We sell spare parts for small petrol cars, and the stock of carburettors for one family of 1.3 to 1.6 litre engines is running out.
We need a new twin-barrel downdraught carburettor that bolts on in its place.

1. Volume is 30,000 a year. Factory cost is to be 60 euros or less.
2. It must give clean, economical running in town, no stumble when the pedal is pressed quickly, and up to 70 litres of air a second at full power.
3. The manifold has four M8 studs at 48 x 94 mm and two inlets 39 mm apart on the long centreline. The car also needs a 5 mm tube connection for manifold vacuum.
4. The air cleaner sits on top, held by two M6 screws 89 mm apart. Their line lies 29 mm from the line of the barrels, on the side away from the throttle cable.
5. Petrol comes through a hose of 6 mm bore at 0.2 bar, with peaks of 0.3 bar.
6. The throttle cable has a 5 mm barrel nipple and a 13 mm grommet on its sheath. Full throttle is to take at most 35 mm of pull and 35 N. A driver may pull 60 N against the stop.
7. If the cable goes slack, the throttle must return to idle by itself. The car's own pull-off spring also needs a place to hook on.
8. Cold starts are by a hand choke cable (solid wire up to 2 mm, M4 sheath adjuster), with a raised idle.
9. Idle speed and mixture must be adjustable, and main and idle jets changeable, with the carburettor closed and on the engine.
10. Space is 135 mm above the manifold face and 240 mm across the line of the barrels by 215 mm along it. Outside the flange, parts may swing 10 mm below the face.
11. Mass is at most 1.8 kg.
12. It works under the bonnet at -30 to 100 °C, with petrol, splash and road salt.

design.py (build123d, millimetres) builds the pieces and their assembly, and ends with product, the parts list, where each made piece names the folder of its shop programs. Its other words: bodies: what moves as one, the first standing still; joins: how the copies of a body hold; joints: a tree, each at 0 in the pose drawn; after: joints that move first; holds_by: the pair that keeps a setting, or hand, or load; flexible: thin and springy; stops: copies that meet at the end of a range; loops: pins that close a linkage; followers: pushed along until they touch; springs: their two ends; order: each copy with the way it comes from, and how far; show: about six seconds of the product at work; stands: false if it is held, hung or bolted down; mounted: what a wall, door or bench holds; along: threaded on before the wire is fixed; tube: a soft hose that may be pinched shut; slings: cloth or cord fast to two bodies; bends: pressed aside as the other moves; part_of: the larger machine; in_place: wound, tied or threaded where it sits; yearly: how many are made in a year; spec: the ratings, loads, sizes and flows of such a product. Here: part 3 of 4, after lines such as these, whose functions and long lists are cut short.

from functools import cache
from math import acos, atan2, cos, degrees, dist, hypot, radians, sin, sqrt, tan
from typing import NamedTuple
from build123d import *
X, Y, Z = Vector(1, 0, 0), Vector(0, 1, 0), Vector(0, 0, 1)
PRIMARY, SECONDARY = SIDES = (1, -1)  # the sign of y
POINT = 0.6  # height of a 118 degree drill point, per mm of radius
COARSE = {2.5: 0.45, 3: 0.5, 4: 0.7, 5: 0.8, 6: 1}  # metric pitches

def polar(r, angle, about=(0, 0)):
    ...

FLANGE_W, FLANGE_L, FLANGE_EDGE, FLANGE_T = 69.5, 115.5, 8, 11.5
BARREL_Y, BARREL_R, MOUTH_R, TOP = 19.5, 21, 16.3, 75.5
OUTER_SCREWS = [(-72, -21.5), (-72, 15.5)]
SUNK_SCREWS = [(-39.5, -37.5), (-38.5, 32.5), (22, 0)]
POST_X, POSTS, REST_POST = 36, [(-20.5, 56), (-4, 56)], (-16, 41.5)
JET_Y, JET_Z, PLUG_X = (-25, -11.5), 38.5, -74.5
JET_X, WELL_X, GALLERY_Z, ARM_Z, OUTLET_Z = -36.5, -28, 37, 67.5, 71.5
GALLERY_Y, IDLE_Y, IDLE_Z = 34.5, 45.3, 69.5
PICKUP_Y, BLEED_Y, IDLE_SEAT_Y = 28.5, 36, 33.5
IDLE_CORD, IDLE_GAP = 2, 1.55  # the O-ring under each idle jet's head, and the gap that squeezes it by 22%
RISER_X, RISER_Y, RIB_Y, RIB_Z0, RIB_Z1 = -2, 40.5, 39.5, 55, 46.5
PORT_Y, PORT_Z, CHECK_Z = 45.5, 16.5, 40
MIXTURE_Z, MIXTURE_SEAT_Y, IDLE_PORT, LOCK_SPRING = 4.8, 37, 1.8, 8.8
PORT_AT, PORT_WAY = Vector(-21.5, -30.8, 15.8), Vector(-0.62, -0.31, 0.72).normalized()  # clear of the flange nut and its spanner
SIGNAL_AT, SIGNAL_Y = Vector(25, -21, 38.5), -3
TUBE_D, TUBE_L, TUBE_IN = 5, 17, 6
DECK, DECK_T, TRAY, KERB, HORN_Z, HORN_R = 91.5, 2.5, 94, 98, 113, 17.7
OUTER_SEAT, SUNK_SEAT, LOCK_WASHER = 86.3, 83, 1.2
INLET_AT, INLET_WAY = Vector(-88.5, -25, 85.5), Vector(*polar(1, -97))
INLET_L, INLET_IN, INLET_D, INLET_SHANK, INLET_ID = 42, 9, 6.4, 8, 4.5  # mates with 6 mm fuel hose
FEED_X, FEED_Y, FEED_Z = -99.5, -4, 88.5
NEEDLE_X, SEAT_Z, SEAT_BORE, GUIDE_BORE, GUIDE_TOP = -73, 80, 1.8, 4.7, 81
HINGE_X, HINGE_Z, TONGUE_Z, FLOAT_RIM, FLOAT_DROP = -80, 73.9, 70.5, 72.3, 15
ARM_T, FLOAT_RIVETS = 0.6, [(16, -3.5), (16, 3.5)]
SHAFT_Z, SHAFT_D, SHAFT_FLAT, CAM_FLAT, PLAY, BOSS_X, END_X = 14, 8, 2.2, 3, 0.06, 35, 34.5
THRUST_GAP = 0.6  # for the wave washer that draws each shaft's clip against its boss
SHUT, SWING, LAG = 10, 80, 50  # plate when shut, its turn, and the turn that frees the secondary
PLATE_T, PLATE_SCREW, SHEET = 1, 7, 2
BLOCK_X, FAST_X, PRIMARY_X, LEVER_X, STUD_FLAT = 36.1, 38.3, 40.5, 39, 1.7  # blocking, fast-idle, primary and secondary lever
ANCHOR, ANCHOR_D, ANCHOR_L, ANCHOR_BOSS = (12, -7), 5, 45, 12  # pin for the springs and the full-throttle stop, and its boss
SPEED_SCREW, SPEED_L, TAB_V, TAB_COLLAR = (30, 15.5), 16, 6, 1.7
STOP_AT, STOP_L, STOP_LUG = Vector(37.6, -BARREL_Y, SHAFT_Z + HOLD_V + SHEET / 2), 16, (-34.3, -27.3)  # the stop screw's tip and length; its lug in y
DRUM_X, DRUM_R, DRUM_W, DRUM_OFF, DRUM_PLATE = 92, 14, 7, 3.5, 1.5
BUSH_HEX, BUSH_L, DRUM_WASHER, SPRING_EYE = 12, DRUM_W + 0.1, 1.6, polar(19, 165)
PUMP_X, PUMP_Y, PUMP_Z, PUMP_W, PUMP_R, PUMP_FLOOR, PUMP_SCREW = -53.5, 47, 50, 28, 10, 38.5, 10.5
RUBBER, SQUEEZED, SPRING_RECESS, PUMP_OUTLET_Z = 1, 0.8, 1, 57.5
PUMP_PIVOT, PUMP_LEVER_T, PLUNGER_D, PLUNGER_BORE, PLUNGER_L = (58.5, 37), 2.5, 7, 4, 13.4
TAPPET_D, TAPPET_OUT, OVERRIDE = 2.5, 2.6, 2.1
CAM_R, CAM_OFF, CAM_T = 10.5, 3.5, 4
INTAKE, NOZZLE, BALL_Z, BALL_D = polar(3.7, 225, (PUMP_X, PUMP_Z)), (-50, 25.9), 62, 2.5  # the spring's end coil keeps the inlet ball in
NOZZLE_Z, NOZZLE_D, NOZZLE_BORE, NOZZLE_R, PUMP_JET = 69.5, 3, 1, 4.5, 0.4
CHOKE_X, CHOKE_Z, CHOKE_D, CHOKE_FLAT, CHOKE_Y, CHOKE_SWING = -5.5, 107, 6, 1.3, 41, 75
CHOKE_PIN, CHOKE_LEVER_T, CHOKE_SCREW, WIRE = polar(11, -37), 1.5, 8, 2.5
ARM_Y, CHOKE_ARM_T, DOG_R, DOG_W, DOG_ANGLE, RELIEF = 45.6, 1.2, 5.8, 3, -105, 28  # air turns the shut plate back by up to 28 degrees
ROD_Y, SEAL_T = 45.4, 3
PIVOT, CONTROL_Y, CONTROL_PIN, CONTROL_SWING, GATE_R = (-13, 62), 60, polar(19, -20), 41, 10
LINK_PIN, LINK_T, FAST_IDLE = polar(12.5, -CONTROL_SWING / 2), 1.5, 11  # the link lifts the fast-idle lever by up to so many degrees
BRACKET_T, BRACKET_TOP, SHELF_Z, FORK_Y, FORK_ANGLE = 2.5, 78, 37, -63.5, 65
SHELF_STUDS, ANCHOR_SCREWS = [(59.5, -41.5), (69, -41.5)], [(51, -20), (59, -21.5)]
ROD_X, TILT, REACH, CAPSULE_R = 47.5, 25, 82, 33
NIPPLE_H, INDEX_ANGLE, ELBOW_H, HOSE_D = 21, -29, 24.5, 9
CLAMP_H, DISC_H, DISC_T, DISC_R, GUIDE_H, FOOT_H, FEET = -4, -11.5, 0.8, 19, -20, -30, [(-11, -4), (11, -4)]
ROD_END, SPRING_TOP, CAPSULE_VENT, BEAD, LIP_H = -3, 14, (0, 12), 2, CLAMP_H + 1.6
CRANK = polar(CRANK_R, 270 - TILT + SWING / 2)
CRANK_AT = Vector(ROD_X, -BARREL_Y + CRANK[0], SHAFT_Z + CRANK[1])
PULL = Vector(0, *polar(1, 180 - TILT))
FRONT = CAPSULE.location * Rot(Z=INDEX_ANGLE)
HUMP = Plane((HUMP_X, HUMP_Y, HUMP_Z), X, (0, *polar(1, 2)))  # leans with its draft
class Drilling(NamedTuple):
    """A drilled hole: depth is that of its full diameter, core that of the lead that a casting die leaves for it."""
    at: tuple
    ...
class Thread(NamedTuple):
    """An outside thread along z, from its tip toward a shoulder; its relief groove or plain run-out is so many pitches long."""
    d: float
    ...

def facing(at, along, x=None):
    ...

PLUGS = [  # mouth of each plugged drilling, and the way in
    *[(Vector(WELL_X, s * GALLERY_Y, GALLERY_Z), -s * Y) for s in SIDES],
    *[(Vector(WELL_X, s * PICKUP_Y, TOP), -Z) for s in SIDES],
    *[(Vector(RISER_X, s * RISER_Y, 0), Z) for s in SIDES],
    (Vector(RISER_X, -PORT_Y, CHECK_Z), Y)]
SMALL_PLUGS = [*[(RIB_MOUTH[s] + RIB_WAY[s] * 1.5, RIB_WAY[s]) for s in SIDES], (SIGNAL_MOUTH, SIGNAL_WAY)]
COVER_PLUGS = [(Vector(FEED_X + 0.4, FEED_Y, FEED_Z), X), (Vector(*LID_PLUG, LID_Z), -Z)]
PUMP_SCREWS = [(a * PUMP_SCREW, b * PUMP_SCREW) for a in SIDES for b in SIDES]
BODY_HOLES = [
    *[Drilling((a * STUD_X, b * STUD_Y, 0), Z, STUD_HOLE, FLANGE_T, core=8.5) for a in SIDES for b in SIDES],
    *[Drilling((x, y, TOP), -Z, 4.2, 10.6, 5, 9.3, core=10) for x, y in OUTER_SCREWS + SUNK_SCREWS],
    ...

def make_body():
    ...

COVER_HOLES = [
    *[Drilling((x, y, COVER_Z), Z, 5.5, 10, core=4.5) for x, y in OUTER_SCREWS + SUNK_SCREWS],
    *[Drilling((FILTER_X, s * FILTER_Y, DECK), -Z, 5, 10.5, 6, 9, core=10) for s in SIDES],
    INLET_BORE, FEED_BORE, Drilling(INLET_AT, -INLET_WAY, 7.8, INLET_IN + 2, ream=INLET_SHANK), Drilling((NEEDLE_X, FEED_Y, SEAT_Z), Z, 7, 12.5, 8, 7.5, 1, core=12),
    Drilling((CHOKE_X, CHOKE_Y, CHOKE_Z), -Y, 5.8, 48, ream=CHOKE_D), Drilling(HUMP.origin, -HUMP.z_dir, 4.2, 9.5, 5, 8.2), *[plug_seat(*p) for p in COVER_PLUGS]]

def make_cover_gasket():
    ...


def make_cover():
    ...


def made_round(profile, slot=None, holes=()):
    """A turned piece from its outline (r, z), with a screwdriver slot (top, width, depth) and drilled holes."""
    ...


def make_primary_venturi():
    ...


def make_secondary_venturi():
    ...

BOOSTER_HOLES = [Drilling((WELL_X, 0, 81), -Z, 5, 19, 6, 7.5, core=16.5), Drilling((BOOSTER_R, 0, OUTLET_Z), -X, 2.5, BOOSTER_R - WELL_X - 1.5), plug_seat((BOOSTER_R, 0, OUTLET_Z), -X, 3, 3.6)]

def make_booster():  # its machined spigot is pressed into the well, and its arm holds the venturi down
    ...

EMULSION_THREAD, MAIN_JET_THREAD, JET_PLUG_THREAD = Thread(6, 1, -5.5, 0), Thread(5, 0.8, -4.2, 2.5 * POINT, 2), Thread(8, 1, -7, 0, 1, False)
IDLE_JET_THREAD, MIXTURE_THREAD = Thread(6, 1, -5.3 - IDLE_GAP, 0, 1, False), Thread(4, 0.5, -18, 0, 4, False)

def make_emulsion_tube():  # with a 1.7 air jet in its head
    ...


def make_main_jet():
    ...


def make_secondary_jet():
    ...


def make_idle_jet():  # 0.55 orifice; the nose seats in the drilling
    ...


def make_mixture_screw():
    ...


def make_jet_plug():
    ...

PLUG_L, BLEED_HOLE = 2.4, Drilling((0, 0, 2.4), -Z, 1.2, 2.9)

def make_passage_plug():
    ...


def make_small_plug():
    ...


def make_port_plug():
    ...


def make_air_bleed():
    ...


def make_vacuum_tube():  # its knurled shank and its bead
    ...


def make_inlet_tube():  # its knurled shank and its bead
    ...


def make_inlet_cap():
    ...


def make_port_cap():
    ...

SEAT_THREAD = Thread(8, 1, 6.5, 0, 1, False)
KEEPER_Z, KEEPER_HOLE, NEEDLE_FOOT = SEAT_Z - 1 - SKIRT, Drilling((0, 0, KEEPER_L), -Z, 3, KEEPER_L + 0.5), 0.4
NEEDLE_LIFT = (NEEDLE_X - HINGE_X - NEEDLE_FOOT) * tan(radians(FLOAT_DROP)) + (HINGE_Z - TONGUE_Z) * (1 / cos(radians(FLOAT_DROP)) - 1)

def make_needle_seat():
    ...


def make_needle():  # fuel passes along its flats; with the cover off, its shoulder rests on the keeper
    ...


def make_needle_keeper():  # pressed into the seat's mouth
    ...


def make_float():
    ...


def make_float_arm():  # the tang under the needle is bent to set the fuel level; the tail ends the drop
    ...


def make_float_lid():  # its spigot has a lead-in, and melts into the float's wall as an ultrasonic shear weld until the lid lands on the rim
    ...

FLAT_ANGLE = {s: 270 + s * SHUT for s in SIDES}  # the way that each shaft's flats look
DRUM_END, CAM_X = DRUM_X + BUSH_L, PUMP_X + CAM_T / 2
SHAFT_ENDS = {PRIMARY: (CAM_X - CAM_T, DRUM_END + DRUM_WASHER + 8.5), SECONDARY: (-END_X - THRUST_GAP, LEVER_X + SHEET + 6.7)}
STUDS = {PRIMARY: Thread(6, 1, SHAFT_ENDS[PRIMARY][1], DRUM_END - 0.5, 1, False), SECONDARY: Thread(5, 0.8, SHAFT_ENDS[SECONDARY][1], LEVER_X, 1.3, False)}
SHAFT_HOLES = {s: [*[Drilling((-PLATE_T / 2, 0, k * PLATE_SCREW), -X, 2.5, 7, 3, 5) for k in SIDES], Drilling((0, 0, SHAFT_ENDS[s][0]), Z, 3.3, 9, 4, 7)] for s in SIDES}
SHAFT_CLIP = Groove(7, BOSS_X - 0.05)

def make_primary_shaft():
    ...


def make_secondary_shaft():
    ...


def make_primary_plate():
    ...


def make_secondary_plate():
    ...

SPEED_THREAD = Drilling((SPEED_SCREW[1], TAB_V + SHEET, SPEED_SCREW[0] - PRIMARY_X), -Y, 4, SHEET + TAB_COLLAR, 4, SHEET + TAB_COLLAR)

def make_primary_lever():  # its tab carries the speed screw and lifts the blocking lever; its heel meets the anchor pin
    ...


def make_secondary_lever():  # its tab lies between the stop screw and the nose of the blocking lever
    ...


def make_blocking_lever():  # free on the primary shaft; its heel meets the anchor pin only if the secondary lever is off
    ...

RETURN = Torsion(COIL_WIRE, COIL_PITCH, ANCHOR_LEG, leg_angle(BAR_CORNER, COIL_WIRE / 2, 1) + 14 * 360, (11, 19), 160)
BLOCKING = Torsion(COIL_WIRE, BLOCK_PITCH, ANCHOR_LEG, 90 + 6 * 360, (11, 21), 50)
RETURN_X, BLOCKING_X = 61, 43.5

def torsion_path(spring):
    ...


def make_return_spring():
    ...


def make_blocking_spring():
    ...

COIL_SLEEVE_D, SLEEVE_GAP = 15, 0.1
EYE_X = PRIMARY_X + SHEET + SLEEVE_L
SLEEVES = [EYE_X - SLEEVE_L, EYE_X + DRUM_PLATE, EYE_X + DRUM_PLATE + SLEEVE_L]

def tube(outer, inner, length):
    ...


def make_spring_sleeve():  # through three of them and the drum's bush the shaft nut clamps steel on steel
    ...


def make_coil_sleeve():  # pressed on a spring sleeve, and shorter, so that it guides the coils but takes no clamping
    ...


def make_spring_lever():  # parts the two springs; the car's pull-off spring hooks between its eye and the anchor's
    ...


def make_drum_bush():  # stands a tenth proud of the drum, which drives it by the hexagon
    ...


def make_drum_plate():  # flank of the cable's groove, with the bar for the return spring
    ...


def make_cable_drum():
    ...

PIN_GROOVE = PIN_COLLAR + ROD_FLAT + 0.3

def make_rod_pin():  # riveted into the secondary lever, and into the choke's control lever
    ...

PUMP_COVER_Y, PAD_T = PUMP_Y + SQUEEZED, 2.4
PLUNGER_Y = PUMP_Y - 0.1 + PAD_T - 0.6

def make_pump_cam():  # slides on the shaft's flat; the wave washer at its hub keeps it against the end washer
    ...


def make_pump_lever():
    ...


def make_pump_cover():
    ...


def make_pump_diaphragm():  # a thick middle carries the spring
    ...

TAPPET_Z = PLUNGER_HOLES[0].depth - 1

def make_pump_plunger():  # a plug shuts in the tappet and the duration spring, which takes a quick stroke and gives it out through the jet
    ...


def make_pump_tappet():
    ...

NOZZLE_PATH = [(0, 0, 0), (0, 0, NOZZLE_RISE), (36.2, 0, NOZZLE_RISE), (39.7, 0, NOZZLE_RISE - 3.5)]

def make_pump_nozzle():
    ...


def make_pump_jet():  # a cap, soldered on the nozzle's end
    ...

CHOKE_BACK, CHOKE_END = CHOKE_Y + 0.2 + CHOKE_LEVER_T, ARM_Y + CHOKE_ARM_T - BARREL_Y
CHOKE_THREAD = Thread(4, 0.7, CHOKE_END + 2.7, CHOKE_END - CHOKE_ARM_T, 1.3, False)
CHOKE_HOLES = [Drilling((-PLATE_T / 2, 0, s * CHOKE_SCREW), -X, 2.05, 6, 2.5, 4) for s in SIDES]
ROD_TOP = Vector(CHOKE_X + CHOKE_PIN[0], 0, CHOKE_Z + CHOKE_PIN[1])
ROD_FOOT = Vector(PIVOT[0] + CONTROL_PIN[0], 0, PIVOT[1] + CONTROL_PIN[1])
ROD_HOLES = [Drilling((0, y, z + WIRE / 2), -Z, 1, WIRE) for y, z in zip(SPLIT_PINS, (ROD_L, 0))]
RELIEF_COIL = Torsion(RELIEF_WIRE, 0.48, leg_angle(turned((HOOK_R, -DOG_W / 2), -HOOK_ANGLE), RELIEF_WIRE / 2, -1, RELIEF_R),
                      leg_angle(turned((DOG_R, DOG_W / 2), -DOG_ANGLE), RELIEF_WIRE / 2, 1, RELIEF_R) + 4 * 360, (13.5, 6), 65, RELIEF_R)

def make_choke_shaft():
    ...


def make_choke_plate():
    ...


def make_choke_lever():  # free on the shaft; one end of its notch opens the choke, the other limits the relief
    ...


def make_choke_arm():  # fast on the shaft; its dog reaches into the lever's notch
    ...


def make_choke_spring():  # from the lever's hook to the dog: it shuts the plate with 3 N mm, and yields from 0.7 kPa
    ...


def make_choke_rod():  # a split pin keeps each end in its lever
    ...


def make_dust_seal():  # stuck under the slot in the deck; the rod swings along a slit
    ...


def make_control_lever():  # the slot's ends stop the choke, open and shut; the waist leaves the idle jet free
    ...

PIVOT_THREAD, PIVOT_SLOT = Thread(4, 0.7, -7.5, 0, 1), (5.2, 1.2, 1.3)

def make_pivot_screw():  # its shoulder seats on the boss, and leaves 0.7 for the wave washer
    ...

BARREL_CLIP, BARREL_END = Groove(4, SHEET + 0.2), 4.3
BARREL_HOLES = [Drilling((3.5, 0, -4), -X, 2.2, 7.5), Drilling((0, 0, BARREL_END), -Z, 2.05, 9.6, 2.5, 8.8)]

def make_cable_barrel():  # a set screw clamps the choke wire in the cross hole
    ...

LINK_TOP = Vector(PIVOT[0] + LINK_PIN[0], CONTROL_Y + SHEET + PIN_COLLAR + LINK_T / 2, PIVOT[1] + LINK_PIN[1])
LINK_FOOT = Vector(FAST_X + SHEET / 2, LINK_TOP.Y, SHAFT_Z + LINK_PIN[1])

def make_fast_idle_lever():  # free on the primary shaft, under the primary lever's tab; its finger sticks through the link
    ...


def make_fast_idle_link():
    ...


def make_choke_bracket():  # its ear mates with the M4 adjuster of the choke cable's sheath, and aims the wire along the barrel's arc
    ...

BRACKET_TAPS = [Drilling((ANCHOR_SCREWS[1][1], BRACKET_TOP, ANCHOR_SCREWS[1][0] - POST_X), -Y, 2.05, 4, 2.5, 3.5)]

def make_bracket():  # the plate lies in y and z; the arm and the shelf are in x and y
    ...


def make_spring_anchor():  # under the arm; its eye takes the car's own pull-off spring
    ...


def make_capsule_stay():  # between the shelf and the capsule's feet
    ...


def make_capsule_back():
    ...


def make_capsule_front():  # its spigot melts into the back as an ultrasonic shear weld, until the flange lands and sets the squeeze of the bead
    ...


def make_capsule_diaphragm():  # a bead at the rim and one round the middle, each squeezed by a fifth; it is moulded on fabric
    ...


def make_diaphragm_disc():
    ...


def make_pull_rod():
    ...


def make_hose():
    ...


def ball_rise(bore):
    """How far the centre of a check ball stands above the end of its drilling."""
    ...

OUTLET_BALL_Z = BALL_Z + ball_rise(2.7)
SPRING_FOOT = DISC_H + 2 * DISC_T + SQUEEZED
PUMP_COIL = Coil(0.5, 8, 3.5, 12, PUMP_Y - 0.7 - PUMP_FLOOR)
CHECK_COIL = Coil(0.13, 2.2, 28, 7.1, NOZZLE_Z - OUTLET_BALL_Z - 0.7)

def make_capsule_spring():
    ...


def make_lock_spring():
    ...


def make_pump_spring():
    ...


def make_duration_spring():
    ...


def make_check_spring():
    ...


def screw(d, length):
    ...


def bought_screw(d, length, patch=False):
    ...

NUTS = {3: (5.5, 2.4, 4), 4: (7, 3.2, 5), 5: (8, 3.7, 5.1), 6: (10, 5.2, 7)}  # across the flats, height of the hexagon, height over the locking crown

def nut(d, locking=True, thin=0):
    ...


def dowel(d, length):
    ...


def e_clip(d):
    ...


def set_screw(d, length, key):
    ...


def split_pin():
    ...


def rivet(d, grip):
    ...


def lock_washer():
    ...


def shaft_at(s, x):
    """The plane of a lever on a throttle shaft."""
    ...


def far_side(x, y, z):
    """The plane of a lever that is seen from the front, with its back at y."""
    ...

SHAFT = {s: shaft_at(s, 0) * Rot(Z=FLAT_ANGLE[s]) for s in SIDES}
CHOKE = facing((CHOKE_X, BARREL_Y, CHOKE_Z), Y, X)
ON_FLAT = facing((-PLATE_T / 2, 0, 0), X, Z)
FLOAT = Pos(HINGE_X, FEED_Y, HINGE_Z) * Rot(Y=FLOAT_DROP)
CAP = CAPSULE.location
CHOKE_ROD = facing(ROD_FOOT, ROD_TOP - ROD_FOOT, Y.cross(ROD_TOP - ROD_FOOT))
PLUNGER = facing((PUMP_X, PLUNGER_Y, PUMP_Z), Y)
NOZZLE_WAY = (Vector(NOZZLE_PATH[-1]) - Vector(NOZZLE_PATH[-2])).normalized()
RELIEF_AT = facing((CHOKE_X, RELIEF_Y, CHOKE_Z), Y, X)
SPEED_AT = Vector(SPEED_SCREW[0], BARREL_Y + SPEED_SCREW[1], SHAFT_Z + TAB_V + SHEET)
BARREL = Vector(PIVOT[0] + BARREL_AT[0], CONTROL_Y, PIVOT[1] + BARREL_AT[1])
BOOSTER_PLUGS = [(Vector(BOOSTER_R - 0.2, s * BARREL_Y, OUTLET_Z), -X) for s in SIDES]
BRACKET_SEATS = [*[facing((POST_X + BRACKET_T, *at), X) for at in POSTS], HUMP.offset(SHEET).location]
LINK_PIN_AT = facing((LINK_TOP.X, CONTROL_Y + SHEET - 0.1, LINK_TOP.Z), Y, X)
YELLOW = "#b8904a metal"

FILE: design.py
if __name__ == "__main__":
    plug4, plug7, booster, emulsion, sleeve, jet_plug = make_passage_plug(), make_port_plug(), make_booster(), make_emulsion_tube(), make_spring_sleeve(), make_jet_plug()
    idle_jet, bleed, vacuum_tube, lock_spring, diaphragm_disc = make_idle_jet(), make_air_bleed(), make_vacuum_tube(), make_lock_spring(), make_diaphragm_disc()
    ring, washer5, ball, o_ring, plug3, rod_pin = tube(11.5, 8.2, 1), lock_washer(), Sphere(BALL_D / 2), Torus((IDLE_JET_THREAD.d + IDLE_CORD) / 2, IDLE_CORD / 2), make_small_plug(), make_rod_pin()
    tapping = made_round([(0, -9.5), (1.45, -8), (1.45, 0), (2.8, 0), (2.8, 2.2, 1.2), (0, 2.2)])

    end_washer, thrust_washer, cotter, float_rivet = tube(12, 4.3, 1), tube(11.5, 8.2, THRUST_GAP), split_pin(), rivet(2, FLOAT_RIM - TONGUE_Z + ARM_T)
    stud = made_round([(0, 0), (1.5, 0), (1.5, 9.65), (1.15, 10), (0, 10)])
    coil_sleeve = make_coil_sleeve()
    assembly = Compound(children=[
        Location() * make_body(),  # Body-1
        Location() * make_cover(),  # Cover-1
        Pos(0, 0, TOP) * make_cover_gasket(),  # Cover gasket-1
        *[Pos(*at, OUTER_SEAT) * washer5 for at in OUTER_SCREWS],  # Lock washer
        *[Pos(*at, SUNK_SEAT) * washer5 for at in SUNK_SCREWS],  # Lock washer
        *[at * washer5 for at in BRACKET_SEATS],  # Lock washer
        *[Pos(*at, OUTER_SEAT + LOCK_WASHER) * Rot(Z=60) * screw(5, 20) for at in OUTER_SCREWS],  # Lid screw
        *[Pos(*at, SUNK_SEAT + LOCK_WASHER) * Rot(Z=-30) * screw(5, 16) for at in SUNK_SCREWS],  # Deck screw
        *[facing(*at) * plug4 for at in PLUGS + COVER_PLUGS],  # Passage plug
        PLUNGER * plug4,  # Passage plug-10
        *[facing(*at) * plug3 for at in SMALL_PLUGS + BOOSTER_PLUGS],  # Small plug
        *[facing((RISER_X, s * PORT_Y, PORT_Z), -s * Y) * plug7 for s in SIDES],  # Port plug
        *[facing((WELL_X, s * BLEED_Y, TOP), -Z) * bleed for s in SIDES],  # Air bleed
        Pos(0, BARREL_Y) * make_primary_venturi(),  # Primary venturi-1
        Pos(0, -BARREL_Y) * make_secondary_venturi(),  # Secondary venturi-1
        *[Pos(0, s * BARREL_Y) * booster for s in SIDES],  # Booster
        *[Pos(WELL_X, s * BARREL_Y, 81) * emulsion for s in SIDES],  # Emulsion tube
        facing((JET_X + 3 * POINT, JET_Y[1], JET_Z), -X) * make_main_jet(),  # Main jet-1
        facing((JET_X + 3 * POINT, JET_Y[0], JET_Z), -X) * make_secondary_jet(),  # Secondary jet-1
        *[facing((PLUG_X, y, JET_Z), -X) * ring for y in JET_Y],  # Sealing ring
        Pos(NEEDLE_X, FEED_Y, SEAT_Z - 1) * ring,  # Sealing ring
        *[facing((PLUG_X - 1, y, JET_Z), -X, Z) * Rot(Z=42) * jet_plug for y in JET_Y],  # Jet plug
        *[facing((WELL_X, s * (IDLE_Y + IDLE_GAP), IDLE_Z), s * Y, X) * Rot(Z=-50) * idle_jet for s in SIDES],  # Idle jet
        *[facing((WELL_X, s * (IDLE_Y + IDLE_GAP / 2), IDLE_Z), Y) * o_ring for s in SIDES],  # Idle jet seal
        facing((RISER_X, FLANGE_L / 2 + LOCK_SPRING, MIXTURE_Z), Y) * make_mixture_screw(),  # Mixture screw-1
        facing((RISER_X, FLANGE_L / 2, MIXTURE_Z), Y) * lock_spring,  # Lock spring-1
        Pos(SPEED_AT) * lock_spring,  # Lock spring-2
        Pos(SPEED_AT + Z * LOCK_SPRING) * screw(4, SPEED_L),  # Speed screw-1
        *[facing(*at) * vacuum_tube for at in ((PORT_AT, PORT_WAY), (SIGNAL_AT, -Y))],  # Vacuum tube
        facing(PORT_AT + PORT_WAY * (TUBE_L - TUBE_IN), PORT_WAY) * make_port_cap(),  # Port cap-1
        facing(INLET_AT, INLET_WAY) * make_inlet_tube(),  # Inlet tube-1
        facing(INLET_AT + INLET_WAY * (INLET_L - INLET_IN), INLET_WAY) * make_inlet_cap(),  # Inlet cap-1
        Pos(NEEDLE_X, FEED_Y, SEAT_Z - 1) * make_needle_seat(),  # Needle seat-1
        Pos(NEEDLE_X, FEED_Y, TONGUE_Z - NEEDLE_LIFT) * make_needle(),  # Needle-1
        Pos(NEEDLE_X, FEED_Y, KEEPER_Z) * make_needle_keeper(),  # Needle keeper-1
        FLOAT * make_float(),  # Float-1
        FLOAT * Pos(0, 0, FLOAT_RIM - HINGE_Z) * make_float_lid(),  # Float lid-1
        FLOAT * Pos(0, 0, TONGUE_Z - ARM_T - HINGE_Z) * make_float_arm(),  # Float arm-1
        *[FLOAT * Pos(*at, FLOAT_RIM - HINGE_Z) * float_rivet for at in FLOAT_RIVETS],  # Float rivet
        facing((HINGE_X, FEED_Y - 12, HINGE_Z), Y) * dowel(3, 24),  # Float pin-1
        SHAFT[PRIMARY] * make_primary_shaft(),  # Primary shaft-1
        SHAFT[SECONDARY] * make_secondary_shaft(),  # Secondary shaft-1
        SHAFT[PRIMARY] * ON_FLAT * make_primary_plate(),  # Primary plate-1
        SHAFT[SECONDARY] * ON_FLAT * make_secondary_plate(),  # Secondary plate-1
        *[SHAFT[s] * ON_FLAT * Pos(k * PLATE_SCREW, 0, PLATE_T) * screw(3, 5) for s in SIDES for k in SIDES],  # Plate screw
        *[shaft_at(s, BOSS_X) * Rot(Z=-90) * e_clip(SHAFT_CLIP.d) for s in SIDES],  # Shaft clip
        *[shaft_at(s, -END_X - THRUST_GAP) * thrust_washer for s in SIDES],  # Thrust washer
        *[shaft_at(s, SHAFT_ENDS[s][0] - 1) * end_washer for s in SIDES],  # End washer
        *[shaft_at(s, SHAFT_ENDS[s][0] - 1) * Rot(X=180) * screw(4, 6) for s in SIDES],  # Short screw
        facing(STOP_AT - Y * STOP_L, -Y) * set_screw(4, STOP_L, 2),  # Stop screw-1
        shaft_at(PRIMARY, BLOCK_X) * make_blocking_lever(),  # Blocking lever-1
        shaft_at(PRIMARY, FAST_X) * make_fast_idle_lever(),  # Fast idle lever-1
        shaft_at(PRIMARY, PRIMARY_X) * make_primary_lever(),  # Primary lever-1
        shaft_at(SECONDARY, LEVER_X) * make_secondary_lever(),  # Secondary lever-1
        *[shaft_at(PRIMARY, x) * sleeve for x in SLEEVES],  # Spring sleeve
        *[shaft_at(PRIMARY, x + SLEEVE_GAP) * coil_sleeve for x in SLEEVES],  # Coil sleeve
        shaft_at(PRIMARY, EYE_X) * make_spring_lever(),  # Spring lever-1
        shaft_at(PRIMARY, BLOCKING_X) * make_blocking_spring(),  # Blocking spring-1
        shaft_at(PRIMARY, RETURN_X) * make_return_spring(),  # Return spring-1
        shaft_at(PRIMARY, BOSS_X - 12) * Pos(*ANCHOR) * dowel(ANCHOR_D, ANCHOR_L),  # Anchor pin-1
        shaft_at(PRIMARY, DRUM_X - DRUM_PLATE) * make_drum_plate(),  # Drum plate-1
        shaft_at(PRIMARY, DRUM_X) * make_cable_drum(),  # Cable drum-1
        shaft_at(PRIMARY, DRUM_X) * make_drum_bush(),  # Drum bush-1
        shaft_at(PRIMARY, DRUM_END) * tube(18, 6.4, DRUM_WASHER),  # Drum washer-1
        shaft_at(PRIMARY, DRUM_END + DRUM_WASHER) * nut(6),  # Shaft nut-1
        shaft_at(SECONDARY, LEVER_X + SHEET) * nut(5),  # Lever nut-1
        shaft_at(SECONDARY, LEVER_X + SHEET) * Pos(*CRANK) * rod_pin,  # Rod pin-1
        shaft_at(SECONDARY, LEVER_X + SHEET + PIN_GROOVE) * Pos(*CRANK) * e_clip(3.2),  # Clip-1
        shaft_at(PRIMARY, CAM_X - CAM_T) * make_pump_cam(),  # Pump cam-1
        facing((PUMP_X - PUMP_LEVER_T / 2, *PUMP_PIVOT), X, Y) * make_pump_lever(),  # Pump lever-1
        facing((PUMP_X - 5, *PUMP_PIVOT), X) * dowel(3, 10),  # Pump pin-1
        facing((PUMP_X, PUMP_COVER_Y, PUMP_Z), Y, X) * make_pump_cover(),  # Pump cover-1
        facing((PUMP_X, PUMP_Y - 0.1, PUMP_Z), Y, X) * make_pump_diaphragm(),  # Pump diaphragm-1
        PLUNGER * make_pump_plunger(),  # Pump plunger-1
        PLUNGER * make_pump_tappet(),  # Pump tappet-1
        PLUNGER * Pos(0, 0, PLUG_L) * make_duration_spring(),  # Duration spring-1
        facing((PUMP_X, PUMP_FLOOR, PUMP_Z), Y) * make_pump_spring(),  # Pump spring-1
        *[facing((PUMP_X + a, PUMP_COVER_Y + 3, PUMP_Z + b), Y) * screw(3, 10) for a, b in PUMP_SCREWS],  # Pump screw
        *[Pos(at) * ball for at in ((INTAKE[0], PUMP_FLOOR - 2.6 + ball_rise(3), INTAKE[1]), (*NOZZLE, OUTLET_BALL_Z))],  # Check ball
        Pos(*NOZZLE, NOZZLE_Z - CHECK_COIL.fitted) * make_check_spring(),  # Check spring-1
        Pos(*NOZZLE, NOZZLE_Z) * make_pump_nozzle(),  # Pump nozzle-1
        Pos(*NOZZLE, NOZZLE_Z) * facing(NOZZLE_PATH[-1], NOZZLE_WAY) * make_pump_jet(),  # Pump jet-1
        CHOKE * make_choke_shaft(),  # Choke shaft-1
        facing((CHOKE_X - PLATE_T / 2, BARREL_Y, CHOKE_Z), X, Y) * make_choke_plate(),  # Choke plate-1
        *[CHOKE * ON_FLAT * Pos(k * CHOKE_SCREW, 0, PLATE_T) * screw(2.5, 4) for k in SIDES],  # Choke screw
        far_side(CHOKE_X, CHOKE_BACK, CHOKE_Z) * make_choke_lever(),  # Choke lever-1
        RELIEF_AT * make_choke_spring(),  # Choke spring-1
        far_side(CHOKE_X, BARREL_Y + CHOKE_END, CHOKE_Z) * make_choke_arm(),  # Choke arm-1
        CHOKE * Pos(0, 0, CHOKE_END) * nut(4, False, 2.2),  # Choke nut-1
        CHOKE_ROD * make_choke_rod(),  # Choke rod-1
        *[CHOKE_ROD * Pos(h.at) * Pos(0, 0, -WIRE / 2) * cotter for h in ROD_HOLES],  # Split pin
        Pos(0, 0, DECK - DECK_T - SEAL_T) * make_dust_seal(),  # Dust seal-1
        far_side(PIVOT[0], CONTROL_Y + SHEET - 0.1, PIVOT[1]) * make_control_lever(),  # Control lever-1
        facing((PIVOT[0], CONTROL_Y + SHEET - 0.1, PIVOT[1]), Y) * tube(12, 6.4, 0.5),  # Wave washer-1
        facing((PIVOT[0], CONTROL_Y - 0.1, PIVOT[1]), Y) * make_pivot_screw(),  # Pivot screw-1
        facing((PIVOT[0], CONTROL_Y - 9, PIVOT[1] + GATE_R), Y) * dowel(3, 12),  # Stop pin-1
        facing(BARREL - Y * 0.2, Y, (0.8, 0, 0.45)) * make_cable_barrel(),  # Cable barrel-1
        facing(BARREL + Y * (BARREL_CLIP.start - 0.2), Y, -Z) * e_clip(4),  # Barrel clip-1
        facing(BARREL + Y * (BARREL_END - 0.1), Y) * set_screw(2.5, 8, 1.3),  # Wire screw-1
        LINK_PIN_AT * rod_pin,  # Rod pin-2
        LINK_PIN_AT * Pos(0, 0, PIN_GROOVE) * e_clip(3.2),  # Clip-2
        facing(LINK_TOP - Y * LINK_T / 2, Y, LINK_FOOT - LINK_TOP) * make_fast_idle_link(),  # Fast idle link-1
        HUMP.offset(SHEET).location * Rot(X=180) * make_choke_bracket(),  # Choke bracket-1

        facing((POST_X, 0, 0), X, Y) * make_bracket(),  # Bracket-1
        *[at * Pos(0, 0, LOCK_WASHER) * screw(5, 10) for at in BRACKET_SEATS],  # Bracket screw

        Pos(0, 0, BRACKET_TOP - BRACKET_T - SHEET) * make_spring_anchor(),  # Spring anchor-1
        Pos(*ANCHOR_SCREWS[0], BRACKET_TOP) * screw(4, 10),  # Long screw-1
        facing((*ANCHOR_SCREWS[0], BRACKET_TOP - BRACKET_T - SHEET), -Z) * nut(4),  # Small nut-1
        facing((*ANCHOR_SCREWS[1], BRACKET_TOP - BRACKET_T - SHEET), -Z) * screw(2.5, 6),  # Anchor screw-1
        Pos(0, 0, SHELF_Z - SHEET) * make_capsule_stay(),  # Capsule stay-1
        *[facing((*at, SHELF_Z + BRACKET_T), -Z) * stud for at in SHELF_STUDS],  # Stay stud
        *[facing((*at, SHELF_Z - SHEET), -Z) * nut(3) for at in SHELF_STUDS],  # Stay nut
        *[CAP * facing((*at, FOOT_H - SHEET), -Z) * tapping for at in FEET],  # Capsule screw
        CAP * make_capsule_back(),  # Capsule back-1
        FRONT * make_capsule_front(),  # Capsule front-1
        CAP * make_capsule_diaphragm(),  # Capsule diaphragm-1
        *[CAP * Pos(0, 0, h) * diaphragm_disc for h in (DISC_H, SPRING_FOOT - DISC_T)],  # Diaphragm disc
        CAP * Pos(0, 0, DISC_H + DISC_T) * tube(9, 4.3, SQUEEZED),  # Spacer washer-1
        CAP * Pos(0, 0, DISC_H - NUTS[4][1]) * nut(4, False),  # Rod nut-1
        CAP * Pos(0, 0, SPRING_FOOT) * nut(4),  # Small nut-2
        CAP * Pos(0, 0, SPRING_FOOT) * make_capsule_spring(),  # Capsule spring-1
        CAP * Pos(0, 0, -REACH) * make_pull_rod(),  # Pull rod-1
        Location() * make_hose(),  # Hose-1
    ])


THREADED = {"Body": BODY_HOLES, "Cover": COVER_HOLES, "Booster": BOOSTER_HOLES, "Emulsion tube": [EMULSION_THREAD], "Main jet": [MAIN_JET_THREAD], "Secondary jet": [MAIN_JET_THREAD], "Jet plug": [JET_PLUG_THREAD],
            "Idle jet": [IDLE_JET_THREAD], "Mixture screw": [MIXTURE_THREAD], "Needle seat": [SEAT_THREAD], "Pivot screw": [PIVOT_THREAD], "Choke shaft": [CHOKE_THREAD, *CHOKE_HOLES],
            "Primary shaft": [STUDS[PRIMARY], *SHAFT_HOLES[PRIMARY]], "Secondary shaft": [STUDS[SECONDARY], *SHAFT_HOLES[SECONDARY]],
            "Primary lever": [SPEED_THREAD], "Bracket": BRACKET_TAPS, "Cable barrel": BARREL_HOLES}


def made(material, finish, *names, **more):
    return {name: {"folder": name.lower().replace(" ", "_"), "material": material, "finish": finish, **more,
                   **({"threads": threads(*THREADED[name])} if name in THREADED else {})} for name in names}


def threads(*features):
    """The threads among a piece's outside threads and drillings."""
    return [{"male": True, "d": f.d, "pitch": f.pitch, "from": [0, 0, f.tip], "to": [0, 0, f.end]} if isinstance(f, Thread) else
            {"male": False, "d": f.tap, "pitch": f.pitch or COARSE[f.tap], "from": list(f.at), "to": list(Vector(f.at) + f.along * f.tap_depth)}
            for f in features if isinstance(f, Thread) or f.tap]


def copies(name, *numbers):
    return [f"{name}-{n}" for n in numbers]


def ones(*names):
    return [f"{name}-1" for name in names]


def put(names, way, travel):
    return {"put": names if isinstance(names, list) else [names], "from": list(way), "travel": travel}


def point(place, *at):
    return list((place * Pos(*at)).position)


def hooked(copy, spring, place, start, end):
    first, _, last = torsion_path(spring)
    return {"copy": copy, "from": [start, point(place, *first @ 0)], "to": [end, point(place, *last @ 1)]}


BRASS, STEEL, TURNED, ALLOY, NYLON = "brass C360", "steel DC01", "free-cutting steel 11SMnPb30", "#b4b8bc metal", "PA6-GF30"
STAINLESS = {"material": "stainless steel", "finish": "stainless steel"}
FLAT_WAY, FLOAT_UP = {s: Vector(0, *polar(1, FLAT_ANGLE[s])) for s in SIDES}, Plane(FLOAT).z_dir

product = {
    "name": "Twin-barrel downdraught carburettor",
    "yearly": 30000,
    "pieces": {
        **made("aluminium A380", ALLOY, "Body", "Cover"), **made("zinc", "zinc", "Primary venturi", "Secondary venturi", "Booster", "Pump cover"),
        **made("card", "#d8cdbd card", "Cover gasket"),
        **made(BRASS, "brass", "Emulsion tube", "Main jet", "Secondary jet", "Jet plug", "Idle jet", "Air bleed", "Mixture screw", "Vacuum tube", "Inlet tube"),
        **made(BRASS, "brass", "Needle seat", "Needle", "Needle keeper", "Pump plunger", "Pump jet"),
        **made("brass C260", "brass", "Primary plate", "Secondary plate", "Pump nozzle", "Float arm"),
        **made("felt", "dark grey felt", "Dust seal"),
        **made("sintered steel", "zinc steel", "Spring sleeve", "Drum bush"),
        **made("aluminium 5052-H32", "aluminium", "Passage plug", "Small plug", "Port plug"),
        **made(TURNED, "zinc steel", "Primary shaft", "Secondary shaft"), **made(TURNED, "zinc steel", "Choke shaft"), **made("cold-heading steel C10C", YELLOW, "Pivot screw", "Cable barrel"),
        **made(STEEL, YELLOW, "Primary lever", "Secondary lever", "Blocking lever", "Fast idle lever", "Fast idle link", "Pump lever", "Choke plate", "Choke lever", "Choke arm", "Control lever", "Spring lever"),
        **made("mild steel S235", YELLOW, "Bracket", "Choke bracket"), **made("mild steel S235", YELLOW, "Capsule stay"),
        **made(STEEL, "zinc steel", "Drum plate", "Diaphragm disc"), **made(STEEL, YELLOW, "Spring anchor"),
        **made("cold-heading steel C10C", "zinc steel", "Rod pin", set=True), **made("cold-heading steel C10C", "zinc steel", "Pull rod", "Choke rod", "Pump tappet"),
        **made("spring steel", "zinc steel", "Return spring", flexible=True), **made("spring steel", "zinc steel", "Blocking spring", flexible=True),
        **made("stainless spring steel 301", "stainless steel", "Choke spring", flexible=True),
        **made("stainless steel 304", "stainless steel", "Capsule spring", "Lock spring", "Pump spring", "Duration spring", "Check spring"),
        **made(NYLON, "black plastic", "Capsule front", "Capsule back", "Cable drum"), **made("acetal (POM)", "white plastic", "Float", "Float lid", "Pump cam", "Coil sleeve"),
        **made("rubber NBR", "black rubber", "Capsule diaphragm", "Pump diaphragm", "Port cap", "Inlet cap"),
        "Hose": {"bought": "vacuum hose NBR 4.6 x 9, cut to 115 mm", "material": "rubber NBR", "finish": "#2c2c2e rubber", "flexible": True, "tube": HOSE_D},
        "Lid screw": bought_screw(5, 20), "Deck screw": bought_screw(5, 16), "Bracket screw": bought_screw(5, 10),
        "Speed screw": bought_screw(4, SPEED_L), "Long screw": bought_screw(4, 10), "Short screw": bought_screw(4, 6, True), "Pump screw": bought_screw(3, 10, True),
        "Anchor screw": bought_screw(2.5, 6, True), "Plate screw": bought_screw(3, 5, True), "Choke screw": bought_screw(2.5, 4, True),
        "Capsule screw": {"bought": "TAPPING 2.9x9.5"}, "Wire screw": {"bought": "ISO4026 M2.5x8"} | STAINLESS, "Stay stud": {"bought": "STUD M3x10", "finish": YELLOW},
        "Shaft nut": {"bought": "ISO7040 M6"}, "Small nut": {"bought": "ISO10511 M4"}, "Stay nut": {"bought": "ISO10511 M3"}, "Rod nut": {"bought": "ISO4032 M4"},
        "Lever nut": {"bought": "all-metal lock nut ISO 7042 M5", "material": "steel", "finish": "zinc steel", "threads": threads(Drilling((0, 0, 0), Z, 5, 0, 5, NUTS[5][2]))},
        "Choke nut": {"bought": "thin nut ISO 4035 M4, with locking patch", "material": "steel", "finish": "zinc steel", "threads": threads(Drilling((0, 0, 0), Z, 4, 0, 4, 2.2))},
        "Stop screw": bought_screw(4, STOP_L) | {"bought": f"socket set screw ISO 4026 M4x{STOP_L}, with locking patch", "finish": "zinc steel"},
        "Split pin": {"bought": "opened split pin ISO1234 1 x 6, in 2.5 mm pin, zinc-plated steel", "material": "mild steel", "finish": "zinc steel", "flexible": True},
        "Thrust washer": {"bought": "wave spring washer 11.5 x 8.2 x 0.1, 6 N at 0.6 high", "material": "stainless spring steel", "finish": "stainless steel", "flexible": True},
        "Drum washer": {"bought": "large or penny washer ISO7093 M6, 18 x 1.6, zinc steel", "material": "zinc steel", "finish": "zinc steel"},
        "Float rivet": {"bought": "RIVET 2x2.4", "material": "brass", "finish": "brass"}, "Shaft clip": {"bought": "DIN6799 7"} | STAINLESS,
        "Lock washer": {"bought": "spring lock washer M5, DIN 127 B, 5.1 x 9.2 x 1.2", "material": "zinc steel", "finish": YELLOW},
        "End washer": {"bought": "large or penny washer ISO7093 M4, 12 x 1, zinc steel", "material": "zinc steel", "finish": YELLOW},
        "Sealing ring": {"bought": "flat sealing ring DIN 7603 8 x 11.5 x 1, aluminium, for M8", "material": "aluminium, annealed", "finish": "aluminium"},
        "Spacer washer": {"bought": "ISO7089 M4"}, "Wave washer": {"bought": "DIN137 M6"} | STAINLESS, "Clip": {"bought": "DIN6799 3.2"} | STAINLESS, "Barrel clip": {"bought": "DIN6799 4"} | STAINLESS,
        "Idle jet seal": {"bought": f"ORING 6x{IDLE_CORD}", "material": "rubber FKM"}, "Check ball": {"bought": "BALL 2.5", "material": "stainless steel"},
        "Float pin": {"bought": "ISO2338 3x24", "material": "stainless steel"},
        **{name: {"bought": f"half-length grooved pin ISO 8745 {size}", "material": "steel", "finish": "zinc steel"} for name, size in (("Pump pin", "3x10"), ("Stop pin", "3x12"), ("Anchor pin", f"{ANCHOR_D}x{ANCHOR_L}"))}},
    "bodies": {
        "frame": ["Body-1"],
        "primary": [*ones("Primary shaft", "Primary plate", "Primary lever", "Spring lever", "Drum plate", "Cable drum", "Drum bush", "Drum washer", "Shaft nut"),
                    *ones("Pump cam", "End washer", "Short screw", "Shaft clip"), *copies("Plate screw", 1, 2), *copies("Spring sleeve", 1, 2, 3), *copies("Coil sleeve", 1, 2, 3)],
        "secondary": [*ones("Secondary shaft", "Secondary plate", "Secondary lever", "Rod pin", "Clip", "Lever nut"), "End washer-2", "Short screw-2", "Shaft clip-2", *copies("Plate screw", 3, 4)],
        "blocking lever": ["Blocking lever-1"], "speed screw": ["Speed screw-1"], "mixture screw": ["Mixture screw-1"],
        "pull rod": [*ones("Pull rod", "Spacer washer", "Rod nut"), *copies("Diaphragm disc", 1, 2), "Small nut-2"],
        "pump lever": ["Pump lever-1"], "plunger": ["Pump plunger-1", "Passage plug-10"], "tappet": ["Pump tappet-1"],
        "float": [*ones("Float", "Float lid", "Float arm"), *copies("Float rivet", 1, 2)], "needle": ["Needle-1"],
        "choke lever": ["Choke lever-1"], "choke": [*ones("Choke shaft", "Choke plate", "Choke arm", "Choke nut"), *copies("Choke screw", 1, 2)],
        "control lever": [*ones("Control lever", "Cable barrel", "Barrel clip", "Wire screw"), "Rod pin-2", "Clip-2"],  # the barrel swivels with its wire
        "choke rod": ["Choke rod-1", *copies("Split pin", 1, 2)], "fast idle link": ["Fast idle link-1"], "fast idle lever": ["Fast idle lever-1"]},
    "joins": [
        # the soft plugs are also swaged out with a punch
        *[[c, "Body-1", "press"] for c in [*copies("Passage plug", *range(1, 8)), *copies("Small plug", 1, 2, 3), *copies("Port plug", 1, 2)]],
        *[[c, "Cover-1", "press"] for c in [*copies("Passage plug", 8, 9), "Inlet tube-1"]], ["Small plug-4", "Booster-1", "press"], ["Small plug-5", "Booster-2", "press"],
        *[[c, "Body-1", "press"] for c in [*copies("Air bleed", 1, 2), *copies("Booster", 1, 2), *copies("Vacuum tube", 1, 2), *ones("Anchor pin", "Stop pin", "Pump nozzle")]],
        ["Needle keeper-1", "Needle seat-1", "press"], ["Passage plug-10", "Pump plunger-1", "press"], ["Pump jet-1", "Pump nozzle-1", "solder"], ["Dust seal-1", "Cover-1", "glue"],
        *[[f"Coil sleeve-{n}", f"Spring sleeve-{n}", "press"] for n in (1, 2, 3)],
        ["Pump pin-1", "Pump cover-1", "press"], *[[c, "Bracket-1", "press"] for c in copies("Stay stud", 1, 2)],
        # caps and hose are pushed on by hand and hold by their stretch
        ["Inlet cap-1", "Inlet tube-1", "press"], ["Port cap-1", "Vacuum tube-1", "press"], ["Hose-1", "Vacuum tube-2", "press"], ["Hose-1", "Capsule front-1", "press"],
        ["Rod pin-1", "Secondary lever-1", "stake"], ["Rod pin-2", "Control lever-1", "stake"], ["Float lid-1", "Float-1", "weld"], ["Capsule front-1", "Capsule back-1", "weld"]],
    "joints": [
        {"name": "primary", "type": "hinge", "on": "frame", "moves": "primary", "at": [0, BARREL_Y, SHAFT_Z], "axis": [1, 0, 0], "range": [0, SWING]},
        {"name": "block", "type": "hinge", "on": "frame", "moves": "blocking lever", "at": [BLOCK_X + 1, BARREL_Y, SHAFT_Z], "axis": [1, 0, 0], "range": [0, SWING - LAG]},
        {"name": "secondary", "type": "hinge", "on": "frame", "moves": "secondary", "at": [0, -BARREL_Y, SHAFT_Z], "axis": [-1, 0, 0], "range": [0, SWING], "after": {"primary": SWING}},
        {"name": "pull", "type": "turn-slide", "on": "frame", "moves": "pull rod", "at": point(CAP, 0, 0, GUIDE_H + 2), "axis": list(PULL), "about": [1, 0, 0]},
        {"name": "pump lever", "type": "hinge", "on": "frame", "moves": "pump lever", "at": [PUMP_X, *PUMP_PIVOT], "axis": [1, 0, 0], "range": [0, 12]},
        {"name": "pump", "type": "slide", "on": "frame", "moves": "plunger", "at": [PUMP_X, PLUNGER_Y + 4, PUMP_Z], "axis": [0, -1, 0], "range": [0, 2.8]},
        {"name": "override", "type": "slide", "on": "plunger", "moves": "tappet", "at": point(PLUNGER, 0, 0, PLUNGER_L - 1), "axis": [0, -1, 0], "range": [0, OVERRIDE], "holds_by": "load"},
        {"name": "float", "type": "hinge", "on": "frame", "moves": "float", "at": [HINGE_X, FEED_Y, HINGE_Z], "axis": [0, -1, 0], "range": [0, FLOAT_DROP], "holds_by": "load"},
        {"name": "needle", "type": "slide", "on": "frame", "moves": "needle", "at": [NEEDLE_X, FEED_Y, 77], "axis": [0, 0, 1], "range": [0, 1.95]},
        # the range of its setting, from the seat; beyond that it screws right out
        {"name": "mixture", "type": "screw", "on": "frame", "moves": "mixture screw", "at": [RISER_X, FLANGE_L / 2 - 5, MIXTURE_Z], "axis": [0, 1, 0], "pitch": MIXTURE_THREAD.pitch,
         "range": [-395, 720], "holds_by": ["Lock spring-1", "Mixture screw-1"]},
        {"name": "idle speed", "type": "screw", "on": "primary", "moves": "speed screw", "at": list(SPEED_AT), "axis": [0, 0, 1], "pitch": COARSE[4],
         "range": [-1080, 0], "after": {"primary": FAST_IDLE}, "holds_by": ["Lock spring-2", "Speed screw-1"]},
        {"name": "control", "type": "hinge", "on": "frame", "moves": "control lever", "at": [PIVOT[0], CONTROL_Y + 1, PIVOT[1]], "axis": [0, -1, 0],
         "range": [0, CONTROL_SWING], "after": {"primary": FAST_IDLE}, "holds_by": ["Wave washer-1", "Control lever-1"]},
        {"name": "choke", "type": "hinge", "on": "frame", "moves": "choke lever", "at": [CHOKE_X, CHOKE_Y + 1, CHOKE_Z], "axis": [0, -1, 0]},
        {"name": "relief", "type": "hinge", "on": "choke lever", "moves": "choke", "at": [CHOKE_X, CHOKE_Y + 1, CHOKE_Z], "axis": [0, 1, 0],
         "range": [0, RELIEF], "after": {"primary": FAST_IDLE, "control": CONTROL_SWING}, "holds_by": "load"},
        {"name": "choke rod", "type": "hinge", "on": "control lever", "moves": "choke rod", "at": list(ROD_FOOT + Y * (CONTROL_Y + 1)), "axis": [0, 1, 0]},
        {"name": "link", "type": "hinge", "on": "control lever", "moves": "fast idle link", "at": list(LINK_TOP), "axis": [0, 1, 0]},
        {"name": "fast idle", "type": "hinge", "on": "frame", "moves": "fast idle lever", "at": [FAST_X + 1, BARREL_Y, SHAFT_Z], "axis": [1, 0, 0]}],
    "loops": [{"between": ["pull rod", "secondary"], "at": list(CRANK_AT), "axis": [1, 0, 0]},
              {"between": ["choke rod", "choke lever"], "at": list(ROD_TOP + Y * (CHOKE_Y + 1)), "axis": [0, 1, 0]},
              {"between": ["fast idle link", "fast idle lever"], "type": "slot", "at": list(LINK_FOOT), "axis": [1, 0, 0], "along": [0, 1, 0]}],  # a finger that slides in a round hole
    "followers": [{"joint": "block", "between": ["Blocking lever-1", "Primary lever-1"], "toward": -1}, {"joint": "pump lever", "between": ["Pump lever-1", "Pump cam-1"], "toward": -1},
                  {"joint": "pump", "between": ["Pump tappet-1", "Pump lever-1"], "toward": -1}, {"joint": "needle", "between": ["Needle-1", "Float arm-1"], "toward": -1}],
    "stops": [{"joint": "primary", "at": 0, "between": ["Speed screw-1", "Body-1"]}, {"joint": "primary", "at": SWING, "between": ["Primary lever-1", "Anchor pin-1"]},
              {"joint": "secondary", "at": 0, "between": ["Secondary lever-1", "Stop screw-1"]}, {"joint": "secondary", "at": SWING, "between": ["Secondary lever-1", "Body-1"]},
              {"joint": "float", "at": 0, "between": ["Float arm-1", "Body-1"]}, {"joint": "float", "at": FLOAT_DROP, "between": ["Needle-1", "Needle seat-1"]},
              {"joint": "block", "at": 0, "between": ["Blocking lever-1", "Secondary lever-1"]},
              {"joint": "override", "at": 0, "between": ["Pump tappet-1", "Pump plunger-1"]}, {"joint": "override", "at": OVERRIDE, "between": ["Pump tappet-1", "Passage plug-10"]},
              *[{"joint": "relief", "at": at, "between": ["Choke arm-1", "Choke lever-1"]} for at in (0, RELIEF)],
              *[{"joint": "control", "at": at, "between": ["Control lever-1", "Stop pin-1"]} for at in (0, CONTROL_SWING)]],

    "springs": [
        hooked("Return spring-1", RETURN, shaft_at(PRIMARY, RETURN_X), "frame", "primary"), hooked("Blocking spring-1", BLOCKING, shaft_at(PRIMARY, BLOCKING_X), "frame", "blocking lever"),
        hooked("Choke spring-1", RELIEF_COIL, RELIEF_AT, "choke lever", "choke"),
        {"copy": "Duration spring-1", "from": ["plunger", point(PLUNGER, 0, 0, PLUG_L)], "to": ["tappet", point(PLUNGER, 0, 0, TAPPET_Z)]},
        {"copy": "Capsule spring-1", "from": ["pull rod", point(CAP, 0, 0, SPRING_FOOT)], "to": ["frame", point(CAP, 0, 0, SPRING_TOP)]},
        {"copy": "Lock spring-1", "from": ["frame", [RISER_X, FLANGE_L / 2, MIXTURE_Z]], "to": ["mixture screw", [RISER_X, FLANGE_L / 2 + LOCK_SPRING, MIXTURE_Z]]},
        {"copy": "Lock spring-2", "from": ["primary", list(SPEED_AT)], "to": ["speed screw", list(SPEED_AT + Z * LOCK_SPRING)]},
        # the pump spring presses on the plunger through the thick middle of the diaphragm
        {"copy": "Pump spring-1", "from": ["frame", [PUMP_X, PUMP_FLOOR, PUMP_Z]], "to": ["plunger", [PUMP_X, PUMP_FLOOR + PUMP_COIL.fitted, PUMP_Z]]}],
    "slings": [["Capsule diaphragm-1", "frame", "pull rod"], ["Pump diaphragm-1", "frame", "plunger"]],  # rolling diaphragms, which never come taut
    "bends": [["Dust seal-1", "Choke rod-1"]],
    "order": [
        {"put": ["Body-1"]},
        *[put(f"Passage plug-{n}", -way, 8) for n, (at, way) in enumerate(PLUGS, 1)], *[put(f"Small plug-{n}", -way, 10) for n, (at, way) in enumerate(SMALL_PLUGS, 1)],
        *[put(f"Port plug-{n}", s * Y, 8) for n, s in enumerate(SIDES, 1)], put(copies("Air bleed", 1, 2), Z, 8),
        put("Vacuum tube-1", PORT_WAY, 10), put("Vacuum tube-2", -Y, 10), put("Anchor pin-1", X, 20), put("Stop pin-1", Y, 15), put("Stop screw-1", -Y, 20),
        put(ones("Main jet", "Secondary jet"), -X, 50), put(copies("Sealing ring", 1, 2), -X, 10), put(copies("Jet plug", 1, 2), -X, 15),
        *[put(f"{name}-{n}", s * Y, 20) for n, s in enumerate(SIDES, 1) for name in ("Idle jet seal", "Idle jet")],
        *[{"group": f"booster {n}", "steps": [{"put": [f"Booster-{n}"]}, put(f"Small plug-{n + 3}", X, 8)]} for n in (1, 2)],
        put(ones("Primary venturi", "Secondary venturi"), Z, 40), put("@booster 1", Z, 30), put("@booster 2", Z, 30), put(copies("Emulsion tube", 1, 2), Z, 40),
        put("Lock spring-1", Y, 10), put("Mixture screw-1", Y, 40),
        put("Primary shaft-1", X, 110), put("Secondary shaft-1", X, 90), put(copies("Shaft clip", 1, 2), Z, 12), put(copies("Thrust washer", 1, 2), -X, 25), put("Pump cam-1", -X, 25),
        put(copies("End washer", 1, 2), -X, 10), put(copies("Short screw", 1, 2), -X, 15), put(ones("Primary plate", "Secondary plate"), -Z, 25),  # centred in their bores, then tightened
        put(copies("Plate screw", 1, 2), FLAT_WAY[PRIMARY], 20), put(copies("Plate screw", 3, 4), FLAT_WAY[SECONDARY], 20),
        put("Blocking lever-1", X, 80), {"group": "secondary lever", "steps": [{"put": ["Secondary lever-1"]}, put("Rod pin-1", X, 10)]}, put("@secondary lever", X, 20), put("Lever nut-1", X, 15),
        put("Fast idle lever-1", X, 80), put("Primary lever-1", X, 90), put("Lock spring-2", Z, 10), put("Speed screw-1", Z, 25),
        *[{"group": f"sleeve {n}", "steps": [{"put": [f"Spring sleeve-{n}"]}, put(f"Coil sleeve-{n}", X, 20)]} for n in (1, 2, 3)],
        *[put(name, X, 80) for name in ["@sleeve 1", *ones("Blocking spring", "Spring lever"), "@sleeve 2", "@sleeve 3"]],
        *[put(name, X, 80) for name in ones("Return spring", "Drum plate", "Drum bush", "Cable drum", "Drum washer", "Shaft nut")],
        put("Check ball-1", Y, 20), put("Pump spring-1", Y, 20), put("Pump diaphragm-1", Y, 15),
        {"group": "plunger", "steps": [{"put": ["Pump plunger-1"]}, *[put(name, -Y, 20) for name in ("Pump tappet-1", "Duration spring-1", "Passage plug-10")]]},
        {"group": "pump cover", "steps": [{"put": ["Pump cover-1"]}, put("@plunger", -Y, 20), put("Pump lever-1", Y, 20), put("Pump pin-1", X, 15)]},
        put("@pump cover", Y, 45), put(copies("Pump screw", 1, 2, 3, 4), Y, 20),
        {"group": "float", "steps": [{"put": ["Float-1"]}, put("Float lid-1", Z, 10), put("Float arm-1", -FLOAT_UP, 30), put(copies("Float rivet", 1, 2), FLOAT_UP, 10), put("Float pin-1", Y, 30)]}, put("@float", Z, 45),
        {"group": "nozzle", "steps": [{"put": ["Pump nozzle-1"]}, put("Pump jet-1", NOZZLE_WAY, 8)]},
        put("Cover gasket-1", Z, 20), put("Check ball-2", Z, 25), put("Check spring-1", Z, 25), put("@nozzle", Z, 20),
        {"group": "float valve", "steps": [{"put": ["Needle seat-1"]}, put("Needle-1", -Z, 15), put("Needle keeper-1", -Z, 10)]},
        {"group": "cover", "steps": [
            {"put": ["Cover-1"]}, put("Passage plug-8", -X, 8), put("Passage plug-9", Z, 8), put("Inlet tube-1", INLET_WAY, 15),
            put("Sealing ring-3", -Z, 10), put("@float valve", -Z, 15),
            put("Choke shaft-1", Y, 55), put("Choke plate-1", Z, 40), put(copies("Choke screw", 1, 2), X, 8),  # driven from above with the plate shut
            {"put": ["Choke lever-1"], "path": [[0, 8.32, 0], [0, 0, 25]]}, *[put(name, Y, 12) for name in ones("Choke spring", "Choke arm", "Choke nut")],
            {"put": ["Choke rod-1"], "path": [[0, 3.95, 0], [0, 0, -25]]}, {"put": ["Split pin-1"], "in_place": "opened"}, {"put": ["Dust seal-1"], "along": "Choke rod-1"},
            *[put(name, HUMP.z_dir, 15) for name in ("Choke bracket-1", "Lock washer-8", "Bracket screw-3")]]},
        put("@cover", Z, 60), put(copies("Lock washer", 1, 2, 3, 4, 5), Z, 20), put([*copies("Lid screw", 1, 2), *copies("Deck screw", 1, 2, 3)], Z, 30),
        {"group": "control lever", "steps": [{"put": ["Control lever-1"]}, put("Rod pin-2", Y, 15), put("Cable barrel-1", -Y, 10), put("Barrel clip-1", Z, 10), put("Wire screw-1", Y, 10)]},
        put("@control lever", Y, 20), put("Wave washer-1", Y, 10), put("Pivot screw-1", Y, 15), {"put": ["Split pin-2"], "in_place": "opened"}, put("Fast idle link-1", Y, 15), put("Clip-2", -X, 10),
        {"group": "capsule", "steps": [
            {"put": ["Capsule back-1"]}, put("Capsule stay-1", -PULL, 10), put(copies("Capsule screw", 1, 2), -PULL, 15), put("Pull rod-1", -PULL, 40),
            *[put(name, PULL, 30) for name in ("Rod nut-1", "Diaphragm disc-1", "Spacer washer-1", "Capsule diaphragm-1", "Diaphragm disc-2", "Small nut-2", "Capsule spring-1", "Capsule front-1")]]},
        {"group": "bracket", "steps": [
            {"put": ["Bracket-1"]}, put(copies("Stay stud", 1, 2), Z, 12), put("Spring anchor-1", X, 40), put("Long screw-1", Z, 12), put(["Small nut-1", "Anchor screw-1"], -Z, 10),
            {"put": ["@capsule"], "path": [[0, 0, -8], [0, -50, 0]]}, put(copies("Stay nut", 1, 2), -Z, 8)]},
        put("@bracket", X, 90), put(copies("Lock washer", 6, 7), X, 10), put(copies("Bracket screw", 1, 2), X, 15), put("Clip-1", -Y, 10),
        put("Hose-1", -Y, 20), put("Inlet cap-1", INLET_WAY, 20), put("Port cap-1", PORT_WAY, 11)],
